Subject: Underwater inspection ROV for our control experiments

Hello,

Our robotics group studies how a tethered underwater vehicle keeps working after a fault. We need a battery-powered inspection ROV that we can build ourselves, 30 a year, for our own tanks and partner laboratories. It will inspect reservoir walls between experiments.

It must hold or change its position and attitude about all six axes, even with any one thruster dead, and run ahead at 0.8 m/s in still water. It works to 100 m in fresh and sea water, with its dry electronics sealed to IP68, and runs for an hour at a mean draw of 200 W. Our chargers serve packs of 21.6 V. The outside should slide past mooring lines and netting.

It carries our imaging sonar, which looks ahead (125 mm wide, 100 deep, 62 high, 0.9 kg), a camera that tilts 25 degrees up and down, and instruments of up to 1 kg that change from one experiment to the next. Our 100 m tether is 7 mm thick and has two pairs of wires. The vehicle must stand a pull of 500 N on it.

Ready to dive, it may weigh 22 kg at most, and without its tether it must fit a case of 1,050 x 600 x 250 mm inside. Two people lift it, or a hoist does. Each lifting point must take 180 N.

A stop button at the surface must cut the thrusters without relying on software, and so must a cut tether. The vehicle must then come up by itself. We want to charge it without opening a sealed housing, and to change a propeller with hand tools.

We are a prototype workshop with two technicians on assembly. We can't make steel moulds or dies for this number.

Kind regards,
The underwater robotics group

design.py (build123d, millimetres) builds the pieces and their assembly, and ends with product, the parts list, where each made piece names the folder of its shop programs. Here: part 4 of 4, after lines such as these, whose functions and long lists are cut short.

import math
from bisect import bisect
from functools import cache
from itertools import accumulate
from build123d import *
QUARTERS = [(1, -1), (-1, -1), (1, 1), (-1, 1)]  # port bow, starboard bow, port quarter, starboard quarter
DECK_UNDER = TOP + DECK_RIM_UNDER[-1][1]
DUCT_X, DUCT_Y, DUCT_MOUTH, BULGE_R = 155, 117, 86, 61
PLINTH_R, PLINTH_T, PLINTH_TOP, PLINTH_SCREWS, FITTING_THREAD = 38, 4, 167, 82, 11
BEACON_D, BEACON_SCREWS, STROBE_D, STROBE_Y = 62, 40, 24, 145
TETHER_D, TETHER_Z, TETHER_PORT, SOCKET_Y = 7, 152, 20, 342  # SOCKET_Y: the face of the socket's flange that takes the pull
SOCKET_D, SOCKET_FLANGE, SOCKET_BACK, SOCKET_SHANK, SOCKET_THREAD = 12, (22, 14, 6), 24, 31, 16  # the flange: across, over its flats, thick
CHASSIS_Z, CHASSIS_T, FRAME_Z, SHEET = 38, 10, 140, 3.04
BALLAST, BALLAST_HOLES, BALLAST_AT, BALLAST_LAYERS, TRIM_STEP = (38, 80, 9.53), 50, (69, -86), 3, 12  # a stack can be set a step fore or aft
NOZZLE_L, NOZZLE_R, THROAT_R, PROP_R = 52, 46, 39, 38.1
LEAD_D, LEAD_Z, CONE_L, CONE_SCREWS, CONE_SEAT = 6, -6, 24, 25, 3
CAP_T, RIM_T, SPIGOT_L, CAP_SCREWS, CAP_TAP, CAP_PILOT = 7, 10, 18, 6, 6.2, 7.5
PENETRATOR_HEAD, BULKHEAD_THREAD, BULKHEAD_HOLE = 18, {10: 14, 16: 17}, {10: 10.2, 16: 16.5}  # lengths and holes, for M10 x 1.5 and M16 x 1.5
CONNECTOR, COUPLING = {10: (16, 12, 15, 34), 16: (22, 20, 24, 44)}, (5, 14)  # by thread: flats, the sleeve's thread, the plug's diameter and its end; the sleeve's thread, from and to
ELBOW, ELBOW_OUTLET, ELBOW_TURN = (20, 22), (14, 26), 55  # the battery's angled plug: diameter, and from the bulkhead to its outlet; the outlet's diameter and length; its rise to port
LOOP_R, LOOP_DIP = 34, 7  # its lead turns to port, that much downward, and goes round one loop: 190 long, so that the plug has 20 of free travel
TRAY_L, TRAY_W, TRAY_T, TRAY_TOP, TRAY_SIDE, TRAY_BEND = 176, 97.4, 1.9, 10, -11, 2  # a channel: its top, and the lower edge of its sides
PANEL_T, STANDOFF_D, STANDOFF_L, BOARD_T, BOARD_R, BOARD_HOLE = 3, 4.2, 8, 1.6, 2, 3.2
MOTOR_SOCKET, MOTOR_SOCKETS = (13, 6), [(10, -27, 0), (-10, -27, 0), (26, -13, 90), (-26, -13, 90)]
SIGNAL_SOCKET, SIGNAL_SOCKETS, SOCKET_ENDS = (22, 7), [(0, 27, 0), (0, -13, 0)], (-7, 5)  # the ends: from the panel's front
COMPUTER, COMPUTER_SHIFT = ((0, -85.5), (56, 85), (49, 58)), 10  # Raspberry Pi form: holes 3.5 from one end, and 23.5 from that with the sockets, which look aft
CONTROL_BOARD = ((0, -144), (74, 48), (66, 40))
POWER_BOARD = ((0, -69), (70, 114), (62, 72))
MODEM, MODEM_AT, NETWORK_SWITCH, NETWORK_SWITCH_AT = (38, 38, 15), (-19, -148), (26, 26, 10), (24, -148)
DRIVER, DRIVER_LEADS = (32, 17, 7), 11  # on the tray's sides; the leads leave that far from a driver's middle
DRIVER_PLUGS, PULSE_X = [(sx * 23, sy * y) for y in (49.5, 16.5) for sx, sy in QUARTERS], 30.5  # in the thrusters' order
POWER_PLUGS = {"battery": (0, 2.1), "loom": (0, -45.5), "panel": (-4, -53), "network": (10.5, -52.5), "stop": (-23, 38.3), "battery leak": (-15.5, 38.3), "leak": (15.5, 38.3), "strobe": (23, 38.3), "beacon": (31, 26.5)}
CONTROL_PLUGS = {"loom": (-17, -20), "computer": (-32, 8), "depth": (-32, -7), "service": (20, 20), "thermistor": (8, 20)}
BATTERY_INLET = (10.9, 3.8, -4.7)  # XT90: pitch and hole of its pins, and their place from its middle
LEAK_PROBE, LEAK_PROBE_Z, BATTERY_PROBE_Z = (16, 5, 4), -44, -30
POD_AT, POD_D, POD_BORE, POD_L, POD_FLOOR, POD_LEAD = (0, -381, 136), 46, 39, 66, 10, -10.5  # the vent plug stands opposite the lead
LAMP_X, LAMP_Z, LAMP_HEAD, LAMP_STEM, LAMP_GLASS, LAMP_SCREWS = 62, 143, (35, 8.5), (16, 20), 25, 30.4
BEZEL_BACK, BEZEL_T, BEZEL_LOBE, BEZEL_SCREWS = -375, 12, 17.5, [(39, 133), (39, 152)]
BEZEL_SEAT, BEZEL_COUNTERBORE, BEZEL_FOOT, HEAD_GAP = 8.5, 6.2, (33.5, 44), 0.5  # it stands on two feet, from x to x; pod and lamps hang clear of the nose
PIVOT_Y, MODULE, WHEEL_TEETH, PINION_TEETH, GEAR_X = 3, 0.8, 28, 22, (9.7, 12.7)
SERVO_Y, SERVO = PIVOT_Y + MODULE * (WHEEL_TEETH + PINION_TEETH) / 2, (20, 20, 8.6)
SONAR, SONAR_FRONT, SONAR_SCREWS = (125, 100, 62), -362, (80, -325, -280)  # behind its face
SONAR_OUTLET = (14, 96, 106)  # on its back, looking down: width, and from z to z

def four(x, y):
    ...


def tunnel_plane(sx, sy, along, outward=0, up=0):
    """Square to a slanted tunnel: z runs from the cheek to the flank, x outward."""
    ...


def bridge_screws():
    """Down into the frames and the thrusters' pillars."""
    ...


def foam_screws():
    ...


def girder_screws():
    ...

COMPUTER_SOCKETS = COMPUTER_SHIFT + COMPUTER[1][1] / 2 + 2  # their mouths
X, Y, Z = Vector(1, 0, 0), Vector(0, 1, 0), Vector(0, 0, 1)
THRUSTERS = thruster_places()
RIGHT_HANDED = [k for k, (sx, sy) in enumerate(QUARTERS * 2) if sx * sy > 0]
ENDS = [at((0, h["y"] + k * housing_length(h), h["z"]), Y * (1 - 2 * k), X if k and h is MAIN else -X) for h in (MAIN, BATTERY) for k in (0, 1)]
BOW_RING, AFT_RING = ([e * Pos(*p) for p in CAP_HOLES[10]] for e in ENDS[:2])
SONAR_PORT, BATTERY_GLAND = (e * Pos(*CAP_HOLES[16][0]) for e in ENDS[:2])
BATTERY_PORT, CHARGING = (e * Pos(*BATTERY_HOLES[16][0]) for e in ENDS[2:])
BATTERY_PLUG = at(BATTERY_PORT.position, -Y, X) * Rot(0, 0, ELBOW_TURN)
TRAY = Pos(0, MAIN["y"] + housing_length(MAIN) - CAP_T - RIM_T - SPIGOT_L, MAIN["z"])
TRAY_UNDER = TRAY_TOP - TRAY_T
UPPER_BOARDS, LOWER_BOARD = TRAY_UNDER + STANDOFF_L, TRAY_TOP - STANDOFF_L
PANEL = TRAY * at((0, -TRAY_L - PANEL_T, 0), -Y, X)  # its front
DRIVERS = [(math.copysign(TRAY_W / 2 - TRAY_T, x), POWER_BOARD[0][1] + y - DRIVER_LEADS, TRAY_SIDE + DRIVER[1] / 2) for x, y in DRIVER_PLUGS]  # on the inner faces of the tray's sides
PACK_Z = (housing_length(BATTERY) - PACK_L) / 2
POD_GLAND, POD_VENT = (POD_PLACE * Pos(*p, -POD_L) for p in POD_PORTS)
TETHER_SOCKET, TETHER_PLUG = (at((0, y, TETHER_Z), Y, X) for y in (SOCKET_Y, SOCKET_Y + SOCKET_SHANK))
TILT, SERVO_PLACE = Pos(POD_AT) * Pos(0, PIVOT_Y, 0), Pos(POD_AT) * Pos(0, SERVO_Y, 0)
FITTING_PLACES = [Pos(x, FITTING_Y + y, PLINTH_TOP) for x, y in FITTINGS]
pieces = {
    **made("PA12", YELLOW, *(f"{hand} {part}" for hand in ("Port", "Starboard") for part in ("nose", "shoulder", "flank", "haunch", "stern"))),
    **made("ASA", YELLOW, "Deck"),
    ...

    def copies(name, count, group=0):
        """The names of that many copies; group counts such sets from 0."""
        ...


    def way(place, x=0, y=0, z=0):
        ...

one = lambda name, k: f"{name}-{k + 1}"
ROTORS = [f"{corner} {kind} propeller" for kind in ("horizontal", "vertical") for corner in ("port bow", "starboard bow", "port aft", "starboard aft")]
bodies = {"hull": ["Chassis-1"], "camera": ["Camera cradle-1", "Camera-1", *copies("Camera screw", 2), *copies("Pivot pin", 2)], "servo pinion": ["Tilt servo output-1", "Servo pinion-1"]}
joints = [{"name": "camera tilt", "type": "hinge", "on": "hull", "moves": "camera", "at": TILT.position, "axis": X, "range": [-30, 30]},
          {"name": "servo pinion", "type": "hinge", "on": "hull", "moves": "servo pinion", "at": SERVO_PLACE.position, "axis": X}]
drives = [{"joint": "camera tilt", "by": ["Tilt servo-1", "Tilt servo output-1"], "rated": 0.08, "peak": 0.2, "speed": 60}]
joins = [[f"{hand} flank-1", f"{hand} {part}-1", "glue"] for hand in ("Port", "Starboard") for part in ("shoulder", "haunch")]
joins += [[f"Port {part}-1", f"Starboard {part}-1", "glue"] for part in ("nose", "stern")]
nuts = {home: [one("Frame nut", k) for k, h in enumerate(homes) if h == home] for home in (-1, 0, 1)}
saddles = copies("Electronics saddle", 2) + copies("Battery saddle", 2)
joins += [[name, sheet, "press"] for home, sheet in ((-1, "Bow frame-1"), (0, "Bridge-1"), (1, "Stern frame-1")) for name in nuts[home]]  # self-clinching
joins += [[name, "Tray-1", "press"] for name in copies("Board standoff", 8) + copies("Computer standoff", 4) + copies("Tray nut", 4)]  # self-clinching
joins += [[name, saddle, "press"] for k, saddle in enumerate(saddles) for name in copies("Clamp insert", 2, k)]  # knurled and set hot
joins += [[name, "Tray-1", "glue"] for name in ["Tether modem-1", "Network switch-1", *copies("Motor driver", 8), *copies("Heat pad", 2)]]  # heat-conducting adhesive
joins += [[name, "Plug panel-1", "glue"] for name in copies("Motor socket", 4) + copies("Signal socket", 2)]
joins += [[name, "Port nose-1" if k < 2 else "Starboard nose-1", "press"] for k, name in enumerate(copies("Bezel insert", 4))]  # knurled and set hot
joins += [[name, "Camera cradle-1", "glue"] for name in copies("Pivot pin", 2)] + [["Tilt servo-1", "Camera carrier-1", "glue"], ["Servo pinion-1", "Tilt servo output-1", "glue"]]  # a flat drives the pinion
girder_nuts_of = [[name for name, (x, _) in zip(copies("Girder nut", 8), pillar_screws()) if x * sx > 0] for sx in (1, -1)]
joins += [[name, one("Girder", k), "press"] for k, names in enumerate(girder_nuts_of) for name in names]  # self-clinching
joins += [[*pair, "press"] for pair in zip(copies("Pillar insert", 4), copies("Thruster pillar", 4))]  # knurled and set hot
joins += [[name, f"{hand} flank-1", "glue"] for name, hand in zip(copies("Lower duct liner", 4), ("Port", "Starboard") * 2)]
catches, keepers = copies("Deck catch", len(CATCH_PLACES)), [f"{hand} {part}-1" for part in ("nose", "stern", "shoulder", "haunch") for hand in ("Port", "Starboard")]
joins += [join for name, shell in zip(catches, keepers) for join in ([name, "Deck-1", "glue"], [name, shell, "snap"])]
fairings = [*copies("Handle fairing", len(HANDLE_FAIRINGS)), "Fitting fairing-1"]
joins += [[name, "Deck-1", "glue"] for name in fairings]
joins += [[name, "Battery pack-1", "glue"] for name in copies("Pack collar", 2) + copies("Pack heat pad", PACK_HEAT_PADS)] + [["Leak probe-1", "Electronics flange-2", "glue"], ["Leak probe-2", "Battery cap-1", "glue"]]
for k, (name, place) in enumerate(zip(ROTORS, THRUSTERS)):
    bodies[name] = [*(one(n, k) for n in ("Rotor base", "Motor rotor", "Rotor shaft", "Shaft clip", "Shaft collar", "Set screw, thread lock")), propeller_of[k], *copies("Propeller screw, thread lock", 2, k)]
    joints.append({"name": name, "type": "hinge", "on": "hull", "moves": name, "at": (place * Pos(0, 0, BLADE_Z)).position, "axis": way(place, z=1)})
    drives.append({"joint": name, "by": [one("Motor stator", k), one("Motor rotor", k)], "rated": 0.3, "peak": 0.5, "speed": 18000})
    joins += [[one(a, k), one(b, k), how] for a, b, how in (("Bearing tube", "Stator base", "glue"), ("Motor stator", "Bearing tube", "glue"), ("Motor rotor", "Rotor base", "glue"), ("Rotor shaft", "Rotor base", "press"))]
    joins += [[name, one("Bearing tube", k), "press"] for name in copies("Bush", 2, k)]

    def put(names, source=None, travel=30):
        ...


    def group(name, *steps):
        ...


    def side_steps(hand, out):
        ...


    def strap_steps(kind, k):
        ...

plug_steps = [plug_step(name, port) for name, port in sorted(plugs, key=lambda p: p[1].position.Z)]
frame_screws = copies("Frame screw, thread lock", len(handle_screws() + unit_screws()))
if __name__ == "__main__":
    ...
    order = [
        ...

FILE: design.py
        group("bridge", put("Bridge-1"), put(nuts[0], -Z, 10), put([*copies("Deck pillar", 4), "Acoustic beacon-1", "Strobe lamp-1"], Z), put(frame_screws[4:], -Z),
              put("@fittings", Z), put(copies("Plinth screw", 2), -Z), put(copies("Deck buoyancy block", 2), Z, 40), put(copies("Deck block screw", 4), Z)),
        *(group(f"saddle {k + 1}", put(name), put(copies("Clamp insert", 2, k), Z, 15)) for k, name in enumerate(saddles)),
        group("servo", put(["Tilt servo-1", "Tilt servo output-1"]), put("Servo pinion-1", X, 10)),
        group("camera", put("Camera cradle-1"), put("Camera-1", -Y), put(copies("Camera screw", 2), Y)),
        group("tilt unit", put("Camera carrier-1"), put("@servo", Z), put("@camera", -Y), put("Pivot pin-1", X, 15), put("Pivot pin-2", -X, 15)),
        group("camera head", put("Camera pod-1"), put(["Penetrator-1", "Vent plug-3"], Y), put("@tilt unit", -Y, 70), put("Dome O-ring-1", -Y), put("Dome window-1", -Y), put("Bezel-1", -Y),
              put(copies("Dome screw, thread lock", 4), -Y), *(put([one("Lamp", k), one("Lamp glass", k)], Y) for k in (0, 1)), put(copies("Lamp screw, thread lock", 8), -Y)),
        *(group(f"girder {k + 1}", put(one("Girder", k)), put(names, -Z)) for k, names in enumerate(girder_nuts_of)),
        put("Chassis-1"), put("@girder 1", -Z), put("@girder 2", -Z), put(copies("Girder screw", len(girder_screws())), -Z),
        put(copies("Post", 8), Z), put(copies("Post screw", 16), -Z), put(["Sonar-1", "Sonar array-1"], Z, 100), put(copies("Sonar screw", 4), -Z),
        *(put(f"@saddle {k + 1}", Z, 110) for k in range(4)), put(copies("Saddle screw", 8), -Z),
        *(put(f"@thruster {k + 1}", Z, 110) for k in range(4)), put(copies("Bracket washer", 16), Z), put(copies("Bracket screw", 16), Z),
        put(copies("Bracket washer", 16, 1), -Z), put(copies("Bracket nut", 16), -Z),
        put(copies("Side buoyancy block", 2) + copies("Quarter buoyancy block", 4) + copies("Battery buoyancy block", 2), Z, 110), put(copies("Block screw", len(foam_screws())), Z, 120),
        put("@bow frame", Z), put("@stern frame", Z), put(copies("Post screw", 16, 1), Z), put(copies("Stern buoyancy block", 2), Z), put(copies("Deck block screw", 4, 1), Z),
        *side_steps("Port", X), *side_steps("Starboard", -X), put(copies("Belly screw", 8), -Z, 55), put(copies("Shoulder screw", 4), Z),
        *(put(f"@thruster {k + 1}", Z, 130) for k in range(4, 8)), put(copies("Pillar washer", 8), Z, 130), put(copies("Pillar screw, thread lock", 8), Z, 130),
        group("nose", put("Port nose-1"), put("Starboard nose-1", -X), put(copies("Bezel insert", 4), -Y)), put("@nose", -Y, 110), put(copies("Face screw", 4), -Y, 80),
        put(copies("Brow screw", 2), Z), put("@camera head", -Y, 110), put(copies("Bezel screw", 4), -Y),
        *(put(copies("Ballast plate", 2, k), -Z, 50) for k in range(BALLAST_LAYERS)), put(copies("Ballast bolt", 4), -Z, 60), put(copies("Ballast washer", 4), Z), put(copies("Ballast nut", 4), Z),
        put("@electronics housing", Z, 170), *strap_steps("Electronics", 0), *plug_steps,
        put("@battery housing", Y, 270), *strap_steps("Battery", 1), {"put": ["Battery plug-1"], "path": [way(BATTERY_PORT, z=-COUPLING[1]), [0, 0, 90]]},
        group("anchor", put("Tether anchor bed-1"), put("Tether socket-1", Z), put("Tether anchor clamp-1", Z), put(copies("Anchor end screw", 2), Z)), put("@anchor", Z), put(copies("Anchor screw, thread lock", 4), Z),
        group("stern", put("Port stern-1"), put("Starboard stern-1", -X)), put("@stern", Y, 110), put(copies("Face screw", 4, 1), Y, 80), put(copies("Brow screw", 2, 1), Z),
        put("@bridge", Z, 50), put(copies("Bridge screw, thread lock", len(bridge_screws())), Z),
        group("deck", put("Deck-1"), put(catches, -Z), put(fairings, Z)), put("@deck", Z, 50), put(copies("Deck screw", 4), Z), put(["Tether plug-1", "Bend restrictor-1"], Y)]

    # ============================================================ Electrics
    # Rails:  pack 21.6 V, 40 A, with its own 50 A fuse -> battery lead, 2 x 6 mm2 and four signal cores -> XT90 on the power board -> shunt, by which the controller caps the sum at 40 A.
    #         The pack's thermistor reaches the control board by two of these cores: from 50 C the controller warns the pilot and lowers the cap, to 10 A at 58 C, before the pack's protection opens.
    #         Charger -> connector in the stern -> the pack's protection board, which keeps the pins dead without it. A relief valve vents the battery housing.
    #         Motor rail 21.6 V, 37 A, behind four transistors -> for each driver a 15 A fuse, an XT30 and 2 x 1.5 mm2. A driver draws 9 A at full thrust and is set to 15 A at most.
    #         Auxiliary rail 21.6 V, behind a 5 A fuse and the transistor that the deck switch turns on. Each branch has its own fuse in clips, rated under its 2 A contacts:
    #         each lamp 0.5 A (fuse 1 A), sonar 0.7 A (1.25 A), beacon 0.1 A (0.5 A), strobe 0.05 A (0.5 A), converter 0.7 A (1.5 A).
    #         5 V 3 A from the converter -> modem and network switch, and by the loom -> control board -> computer, whose current-limited USB port feeds camera and tilt servo.
    #         3.3 V 0.2 A on the control board -> controller, inertial sensor, compass, depth sensor.
    # Plugs:  on the power board each kind of lead has its own JST plug: pulses PH 2, 5 V XH 2, beacon and strobe EH 2, leak probes ZH 2, stop pair ZH 3, bow panel PH 8, loom PHD 16.
    # Loads:  each thruster: lead of 3 x 1.25 mm2, plug, connector, its own driver, and a pulse lead from that to the power board. All that enters at the bow passes the plug panel.
    #         Sonar: supply from the power board, and Ethernet to the network switch, which joins it to the computer and the tether modem.
    #         Camera: USB, and its servo's pulse, from the computer. Lamps, deck switch, beacon, strobe and both leak probes: power board. Depth sensor and service connector: control board.
    # Stop:   the button at the surface, in series with a 47 Ohm end-of-line resistor, closes a 10 mA loop through the tether's second pair. A window comparator holds the motor rail on only from 32 to 86 Ohm.
    #         The button, a shorted tether, a cut one (400 Ohm or more in sea water) or a wet leak probe turns the rail off without any program, and the vehicle floats up. The deck switch cuts every rail.
    # Leads other than the battery's are drawn without their service loops, several cores as one strand, and the tether of 100 m as its first stretch
    def cable(d, finish, start, end, via=(), sx=1, origin=Vector(), body="hull"):
        """From one terminal to another, each a point and the way that the lead leaves it. The points between count from the origin; sx = -1 mirrors them."""
        points = [start[0], *(origin + Vector(sx * x, y, z) for x, y, z in via), end[0]]
        legs = [(b - a).normalized() for a, b in zip(points, points[1:])]
        headings = [start[1], *(a + b for a, b in zip(legs, legs[1:])), -end[1]]
        return {"d": d, "finish": finish, "through": [["hull" if k else body, list(p), list(h.normalized())] for k, (p, h) in enumerate(zip(points, headings))]}

    def wire(d, finish, start, end, via=(), sx=1, row=0):
        """In the electronics housing, counted from the tray's rear edge and the tube's axis."""
        return cable(d, finish, start, end, via, sx, TRAY.position + Y * row)

    def loop(point, heading, toward, start, end):
        """Points and headings of the battery's lead between two angles, on the circle that leaves this point."""
        angles = map(math.radians, range(start, end + 1, 15))
        return [["hull", list(point + (heading * math.sin(a) + toward * (1 - math.cos(a))) * LOOP_R), list(heading * math.cos(a) + toward * math.sin(a))] for a in angles]

    def terminal(place, point, out):
        return (place * Pos(point)).position, Vector(way(place, *out))

    def plug_end(port, d=10):
        return terminal(port, (0, 0, -CONNECTOR[d][3]), -Z)

    def tail(port, d=10, x=0, y=0):
        """The inner end of a connector or a penetrator."""
        return terminal(port, (x, y, BULKHEAD_THREAD[d]), Z)

    def socket(centre, side, x=0):
        """On the plug panel's front (side = 1) or its back (0)."""
        return terminal(PANEL, (centre[0] + x, centre[1], SOCKET_ENDS[side]), Z * (2 * side - 1))

    def power_plug(x, y, high=5):
        return terminal(TRAY * Pos(POWER_BOARD[0]), (x, y, LOWER_BOARD - BOARD_T - high), -Z)

    def control_plug(name):
        return terminal(TRAY * Pos(CONTROL_BOARD[0]), (*CONTROL_PLUGS[name], UPPER_BOARDS + BOARD_T + 5), Z)

    def computer_socket(x):
        return terminal(TRAY * Pos(COMPUTER[0]), (x, COMPUTER_SOCKETS, UPPER_BOARDS + 9), Y)

    def header(y):
        return terminal(TRAY * Pos(COMPUTER[0]), (-24.5, y, UPPER_BOARDS + 10), Z)

    def modem(x, y):
        return terminal(TRAY * Pos(MODEM_AT), (x, y, TRAY_UNDER - MODEM[2]), -Z)

    def network(x, y):
        return terminal(TRAY * Pos(NETWORK_SWITCH_AT), (x, y, TRAY_UNDER - NETWORK_SWITCH[2]), -Z)

    def driver_lead(k, y, out=DRIVER[2] / 2):
        """On a driver's lower edge, that far from the tray's side."""
        x, middle, _ = DRIVERS[k]
        return terminal(TRAY, (x - math.copysign(out, x), middle + y, TRAY_SIDE), -Z)

    def port_at(ports, k, sx):
        """The port k steps from the ring's first, on that hand."""
        return max(ports[k], ports[-k], key=lambda p: sx * p.position.X)

    BLACK, RED, GREY, BLUE, WHITE, TETHER = "black rubber", "red plastic", "grey plastic", "blue plastic", "white plastic", "yellow plastic"
    # For the level thrusters fore and aft, then the upright ones: the ring and step of its connector, its way through the hull, and its way to the driver
    THRUSTER_WAYS = [(BOW_RING, 4, [(109, -312, 103), (57, -254, 107), (22, -255, 67)], [(21, -150, -31), (38, -142, -24)]),
                     (AFT_RING, 3, [(96, 298, 102), (90, 247, 102), (86, 186, 95), (78, 139, 67), (60, 127, 56), (34, 113, 55)], [(24, -2, -19), (29, -20, -28), (39, -36, -25)]),
                     (BOW_RING, 3, [(82, -121, 124), (67, -146, 121), (65, -203, 104), (54, -245, 87), (38, -247, 66)], [(27, -146, -23), (31, -124, -31), (38, -112, -26)]),
                     (AFT_RING, 2, [(83, 121, 125), (65, 129, 115), (41, 125, 92), (34, 112, 81)], [(26, -2, 1), (27, -22, -9), (31, -41, -29), (32, -59, -30), (40, -71, -23)])]
    cables = []
    for k, (place, (sx, sy), (x, y)) in enumerate(zip(THRUSTERS, QUARTERS * 2, DRIVER_PLUGS)):
        ports, step, outside, inside = THRUSTER_WAYS[k // 2]
        port, inlet, row = port_at(ports, step, sx), MOTOR_SOCKETS[k // 4 * 2 + k % 2], POWER_BOARD[0][1] + y
        lead = cable(LEAD_D, BLACK, terminal(place, (NOZZLE_R, 0, LEAD_Z), X), plug_end(port), outside, sx)
        lead["through"].insert(0, ["hull", list((place * Pos(12, 0, LEAD_Z)).position), way(place, x=1)])
        cables += [lead, wire(4.5, BLACK, tail(port) if sy > 0 else socket(inlet, 0), driver_lead(k, -DRIVER_LEADS), inside, sx),
                   *([wire(4.5, BLACK, tail(port), socket(inlet, 1))] if sy < 0 else []),
                   *(wire(2.4, colour, driver_lead(k, DRIVER_LEADS + dy), power_plug(x, y + dy, 10), [(40, 0, -19), (33, 0, -22), (26, 0, -19)], sx, row + dy) for colour, dy in ((RED, -2.5), (BLACK, 2.5))),
                   wire(1.2, WHITE, driver_lead(k, DRIVER_LEADS, DRIVER[2] - 1), power_plug(sx * PULSE_X, y), [(37, 0, -17), (30, 0, -15)], sx, row)]
    CAMERA_PORT, DEPTH_PORT, SWITCH_PORT = BOW_RING[0], port_at(BOW_RING, 1, -1), port_at(BOW_RING, 1, 1)
    SERVICE_PORT, STROBE_PORT, TETHER_INLET, BEACON_PORT = (port_at(AFT_RING, k, sx) for k in (4, 1) for sx in (-1, 1))
    (upper, lower), POLES = SIGNAL_SOCKETS, ((RED, -1), (BLACK, 1))
    fitting_lead = lambda k: terminal(FITTING_PLACES[k], (0, 0, -FITTING_THREAD), -Z)
    pack_end = lambda port, x=0: terminal(port, (x, 0, PACK_Z), -Z)
    outlet, outward = terminal(BATTERY_PLUG, (ELBOW_OUTLET[1], 0, ELBOW[1]), X)
    battery_lead = loop(*terminal(BATTERY_GLAND, (0, 0, -PENETRATOR_HEAD), -Z), X.rotate(Axis.Y, LOOP_DIP), 0, 90) + loop(outlet, -outward, outward.rotate(Axis.Y, 90), -225, 0)
    cables += [
        # In the flooded hull
        cable(TETHER_D, TETHER, terminal(TETHER_PLUG, (0, 0, 110), Z), (Vector(-60, 800, 150), Vector(0.5, -1, 0)), [(20, 620, 135)]),
        cable(5, TETHER, terminal(TETHER_SOCKET, (0, 0, -SOCKET_BACK), -Z), plug_end(TETHER_INLET), [(0, 272, 151), (0, 243, 147), (-24, 180, 139), (-41, 137, 134), (-36, 121, 115), (-24, 109, 100)]),
        {"d": 11, "finish": BLACK, "through": battery_lead},
        cable(6, BLACK, terminal(POD_GLAND, (0, 0, -PENETRATOR_HEAD), -Z), plug_end(CAMERA_PORT), [(0, -278, 123)]),
        cable(5, BLACK, (Vector(0, SONAR_FRONT + SONAR[1] + SONAR_OUTLET[0] / 2, SONAR_OUTLET[1]), -Z), plug_end(SONAR_PORT, 16), [(0, -252, 84), (0, -244, 75)]),
        *(cable(4, BLACK, (Vector(sx * LAMP_X, BEZEL_BACK - HEAD_GAP + LAMP_STEM[1], LAMP_Z), Y), plug_end(port_at(BOW_RING, 2, sx)), [(56, -317, 134), (41, -261, 112), (35, -244, 90)], sx) for sx in (1, -1)),
        *(cable(3, BLACK, fitting_lead(k), plug_end(port), [(18, -206, 141), (17, -233, 121), (20, -236, 105)], sx) for k, port, sx in ((0, DEPTH_PORT, -1), (1, SWITCH_PORT, 1))),
        cable(3, BLACK, fitting_lead(2), plug_end(SERVICE_PORT), [(-2, -152, 139), (-6, -118, 136), (-16, -35, 136), (-38, 64, 131), (-52, 97, 100), (-42, 104, 48), (-20, 110, 42)]),
        cable(3, BLACK, (Vector(0, BEACON_D / 2, TETHER_Z), Y), plug_end(BEACON_PORT), [(0, 48, 146), (20, 82, 138), (42, 98, 123), (30, 112, 106)]),
        cable(3, BLACK, (Vector(0, STROBE_Y - STROBE_D / 2, TETHER_Z), -Y), plug_end(STROBE_PORT), [(-6, 118, 143), (-19, 116, 112), (-16, 113, 77), (5, 112, 50)]),
        # In the battery housing and the camera pod
        *(cable(4.5, colour, pack_end(BATTERY_PORT, 2.5 * sx), tail(BATTERY_PORT, 16, 2.5 * sx)) for colour, sx in POLES),
        *(cable(2.4, colour, pack_end(CHARGING, 2.5 * sx), tail(CHARGING, 16, 2.5 * sx)) for colour, sx in POLES),
        cable(1.2, WHITE, terminal(ENDS[2], (0, BATTERY_PROBE_Z, CAP_T + LEAK_PROBE[2]), Z), tail(BATTERY_PORT, 16, y=-4.5), [(0, 159, 61), (0, 164, 77), (0, 162, 92)]),
        cable(1.2, GREY, terminal(BATTERY_PORT, (0, 4.5, PACK_Z), -Z), tail(BATTERY_PORT, 16, y=4.5)),
        cable(1.2, GREY, terminal(TILT, (0, 5, 7), Y), tail(POD_GLAND, y=1), [(0, 11, 7), (0, 30, 9), (0, 38, 7)], origin=Vector(POD_AT), body="camera"),
        *(cable(0.8, colour, terminal(SERVO_PLACE, (x, SERVO[1] - 5, 1), Y), tail(POD_GLAND, x=x, y=3)) for x, colour in ((-3, BLACK), (-2, RED), (2, GREY))),
        # From the bow cap to the plug panel
        wire(2.5, GREY, tail(CAMERA_PORT), socket(upper, 1, 3)), wire(1.5, BLACK, tail(DEPTH_PORT), socket(upper, 1, -7)), wire(2.5, BLUE, tail(SONAR_PORT, 16, y=-4), socket(lower, 1)),
        *(wire(1.5, BLACK, tail(port_at(BOW_RING, 2, sx)), socket(lower, 1, 8 * sx), [(9, -188, -12)], sx) for sx in (1, -1)),
        wire(1.5, BLACK, tail(SWITCH_PORT), socket(lower, 1, 4), [(5, -189, -11)]),
        # From the plug panel
        wire(2.5, GREY, socket(upper, 0, 6), computer_socket(19), [(5, -149, 29), (2, -71, 37), (3, -25, 39), (13, -20, 31)]),
        wire(1.5, GREY, socket(upper, 0), header(-12), [(-8, -143, 31), (-15, -123, 33)]),
        wire(1.5, BLACK, socket(upper, 0, -7), control_plug("depth"), [(-12, -163, 28), (-29, -153, 29)]),
        wire(3, RED, socket(lower, 0, -3), power_plug(*POWER_PLUGS["panel"]), [(-3, -169, -13), (-4, -129, -16)]),
        wire(2.5, BLUE, socket(lower, 0, 6), network(0, -8), [(11, -162, -13), (21, -157, -9)]),
        # From the aft cap and the leak probe
        *(wire(4.5, colour, tail(BATTERY_GLAND, 16, 2.5 * sx), terminal(TRAY * Pos(POWER_BOARD[0]), (sx * BATTERY_INLET[0] / 2, POWER_PLUGS["battery"][1] + 16, -4.7), Y), [(5.45, -22, -4.7)], sx) for colour, sx in POLES),
        wire(1.2, GREY, tail(BATTERY_GLAND, 16, y=4.5), control_plug("thermistor"), [(-2, 3, 14), (-4, -14, 33), (-4, -50, 41), (2, -105, 40)]),
        wire(1.2, WHITE, tail(BATTERY_GLAND, 16, y=-4.5), power_plug(*POWER_PLUGS["battery leak"]), [(-1, 11, -5), (-5, -3, -8)]),
        wire(1.2, WHITE, terminal(TRAY, (0, -LEAK_PROBE[2], LEAK_PROBE_Z), -Y), power_plug(*POWER_PLUGS["leak"]), [(8, -21, -27)]),
        wire(2, TETHER, tail(TETHER_INLET, x=1.5), modem(0, 14), [(-15, 6, 17), (-13, -8, 0), (-18, -40, -14), (-18, -85, -17), (-19, -129, -15)]),
        wire(1.5, RED, tail(TETHER_INLET, x=-1.5), power_plug(*POWER_PLUGS["stop"]), [(-21, 6, 19), (-22, -4, 3), (-21, -15, -12), (-21, -25, -14)]),
        wire(1.5, BLACK, tail(BEACON_PORT), power_plug(*POWER_PLUGS["beacon"]), [(18, 5, 16), (15, -12, -3), (17, -23, -11), (25, -35, -13)]),
        wire(1.5, BLACK, tail(STROBE_PORT), power_plug(*POWER_PLUGS["strobe"]), [(13, 3, -28), (20, -22, -18)]),
        wire(1.5, BLACK, tail(SERVICE_PORT), control_plug("service"), [(-12, 10, -24), (-12, 6, 0), (-9, -8, 26), (-9, -32, 37), (13, -103, 34)]),
        # Between the boards; the loom is flat
        wire(1.2, GREY, control_plug("loom"), power_plug(*POWER_PLUGS["loom"]), [(-28, -169, 30), (-25, -172, 12), (-18, -170, -7), (-13, -156, -13), (-10, -142, -14), (-5, -122, -13)]),
        wire(2, GREY, control_plug("computer"), header(-21), [(-28, -122, 35), (-25, -110, 33)]),
        wire(2.5, BLUE, network(8, 8), computer_socket(-18), [(16, -112, -17), (7, -86, -17), (-6, -41, -15), (-16, -7, -7), (-19, -5, 10)]),
        wire(2.5, BLUE, modem(10, 0), network(-2, 0), [(-5, -151, -19), (5, -152, -21)]),
        wire(1.5, RED, power_plug(POWER_PLUGS["network"][0] - 1, POWER_PLUGS["network"][1]), modem(12, 10), [(0, -131, -15)]),
        wire(1.5, RED, power_plug(POWER_PLUGS["network"][0] + 1, POWER_PLUGS["network"][1]), network(-6, 9), [(14, -130, -13)])]

    def run(level, upright, turns):
        """Turns of the four level and the four upright propellers, for a thrust mix; left hands turn the other way."""
        return {name: 360 * turns * share * (1 if k in RIGHT_HANDED else -1) for k, (name, share) in enumerate(zip(ROTORS, [*level, *upright]))}

    ducts = [[tunnel_plane(sx, sy, along).origin for along in (10, 190)] for sx, sy in QUARTERS] + [[(*p, z) for z in (DECK_UNDER, 16)] for p in four(DUCT_X, DUCT_Y)]

    product = {
        "name": "Underwater inspection ROV with eight thrusters",
        "yearly": 30,
        "pieces": pieces, "bodies": bodies, "joins": joins, "joints": joints, "drives": drives, "cables": cables, "order": order,
        "couples": [{"follows": "servo pinion", "drive": "camera tilt", "ratio": -WHEEL_TEETH / PINION_TEETH, "between": ["Servo pinion-1", "Camera cradle-1"]}],
        "tools": [{"on": "Chassis-1", "at": [*BALLAST_AT, CHASSIS_Z], "payload_kg": 1}],  # bolted on in place of ballast plates
        "balances": True,
        "show": [{"light": True, "seconds": 0.5},
                 {"move": {**run((0, 0, 0, 0), (-1, -1, -1, -1), 3), "camera tilt": 30}, "seconds": 1.5},
                 {"move": {**run((1, 1, -1, -1), (-1.5, -1.5, -1.5, -1.5), 4), "camera tilt": -30}, "seconds": 2.5},
                 {"move": {**run((2, 0, -2, 0), (-2, -2, -2, -2), 4), "camera tilt": 0}, "seconds": 1.5}],
        "spec": {"grams": 19500, "depth_m": 100, "volts": 21.6, "watts": 200, "run_hours": 1, "ip": 68, "use": "wet, outdoor",
                 "flows": [{"of": "water", "bar": 0.1, "in": list(inlet), "out": list(outlet), "bore": 12 if k < 4 else 6} for k, (inlet, outlet) in enumerate(ducts)],  # the upright ones pass a grille
                 "loads": [{"on": name, "newtons": 180, "way": [0, 0, 1]} for name in ("Handle-1", "Stern handle-1")] + [{"on": "Tether socket-1", "newtons": 500, "way": [0, 1, 0]}]}}
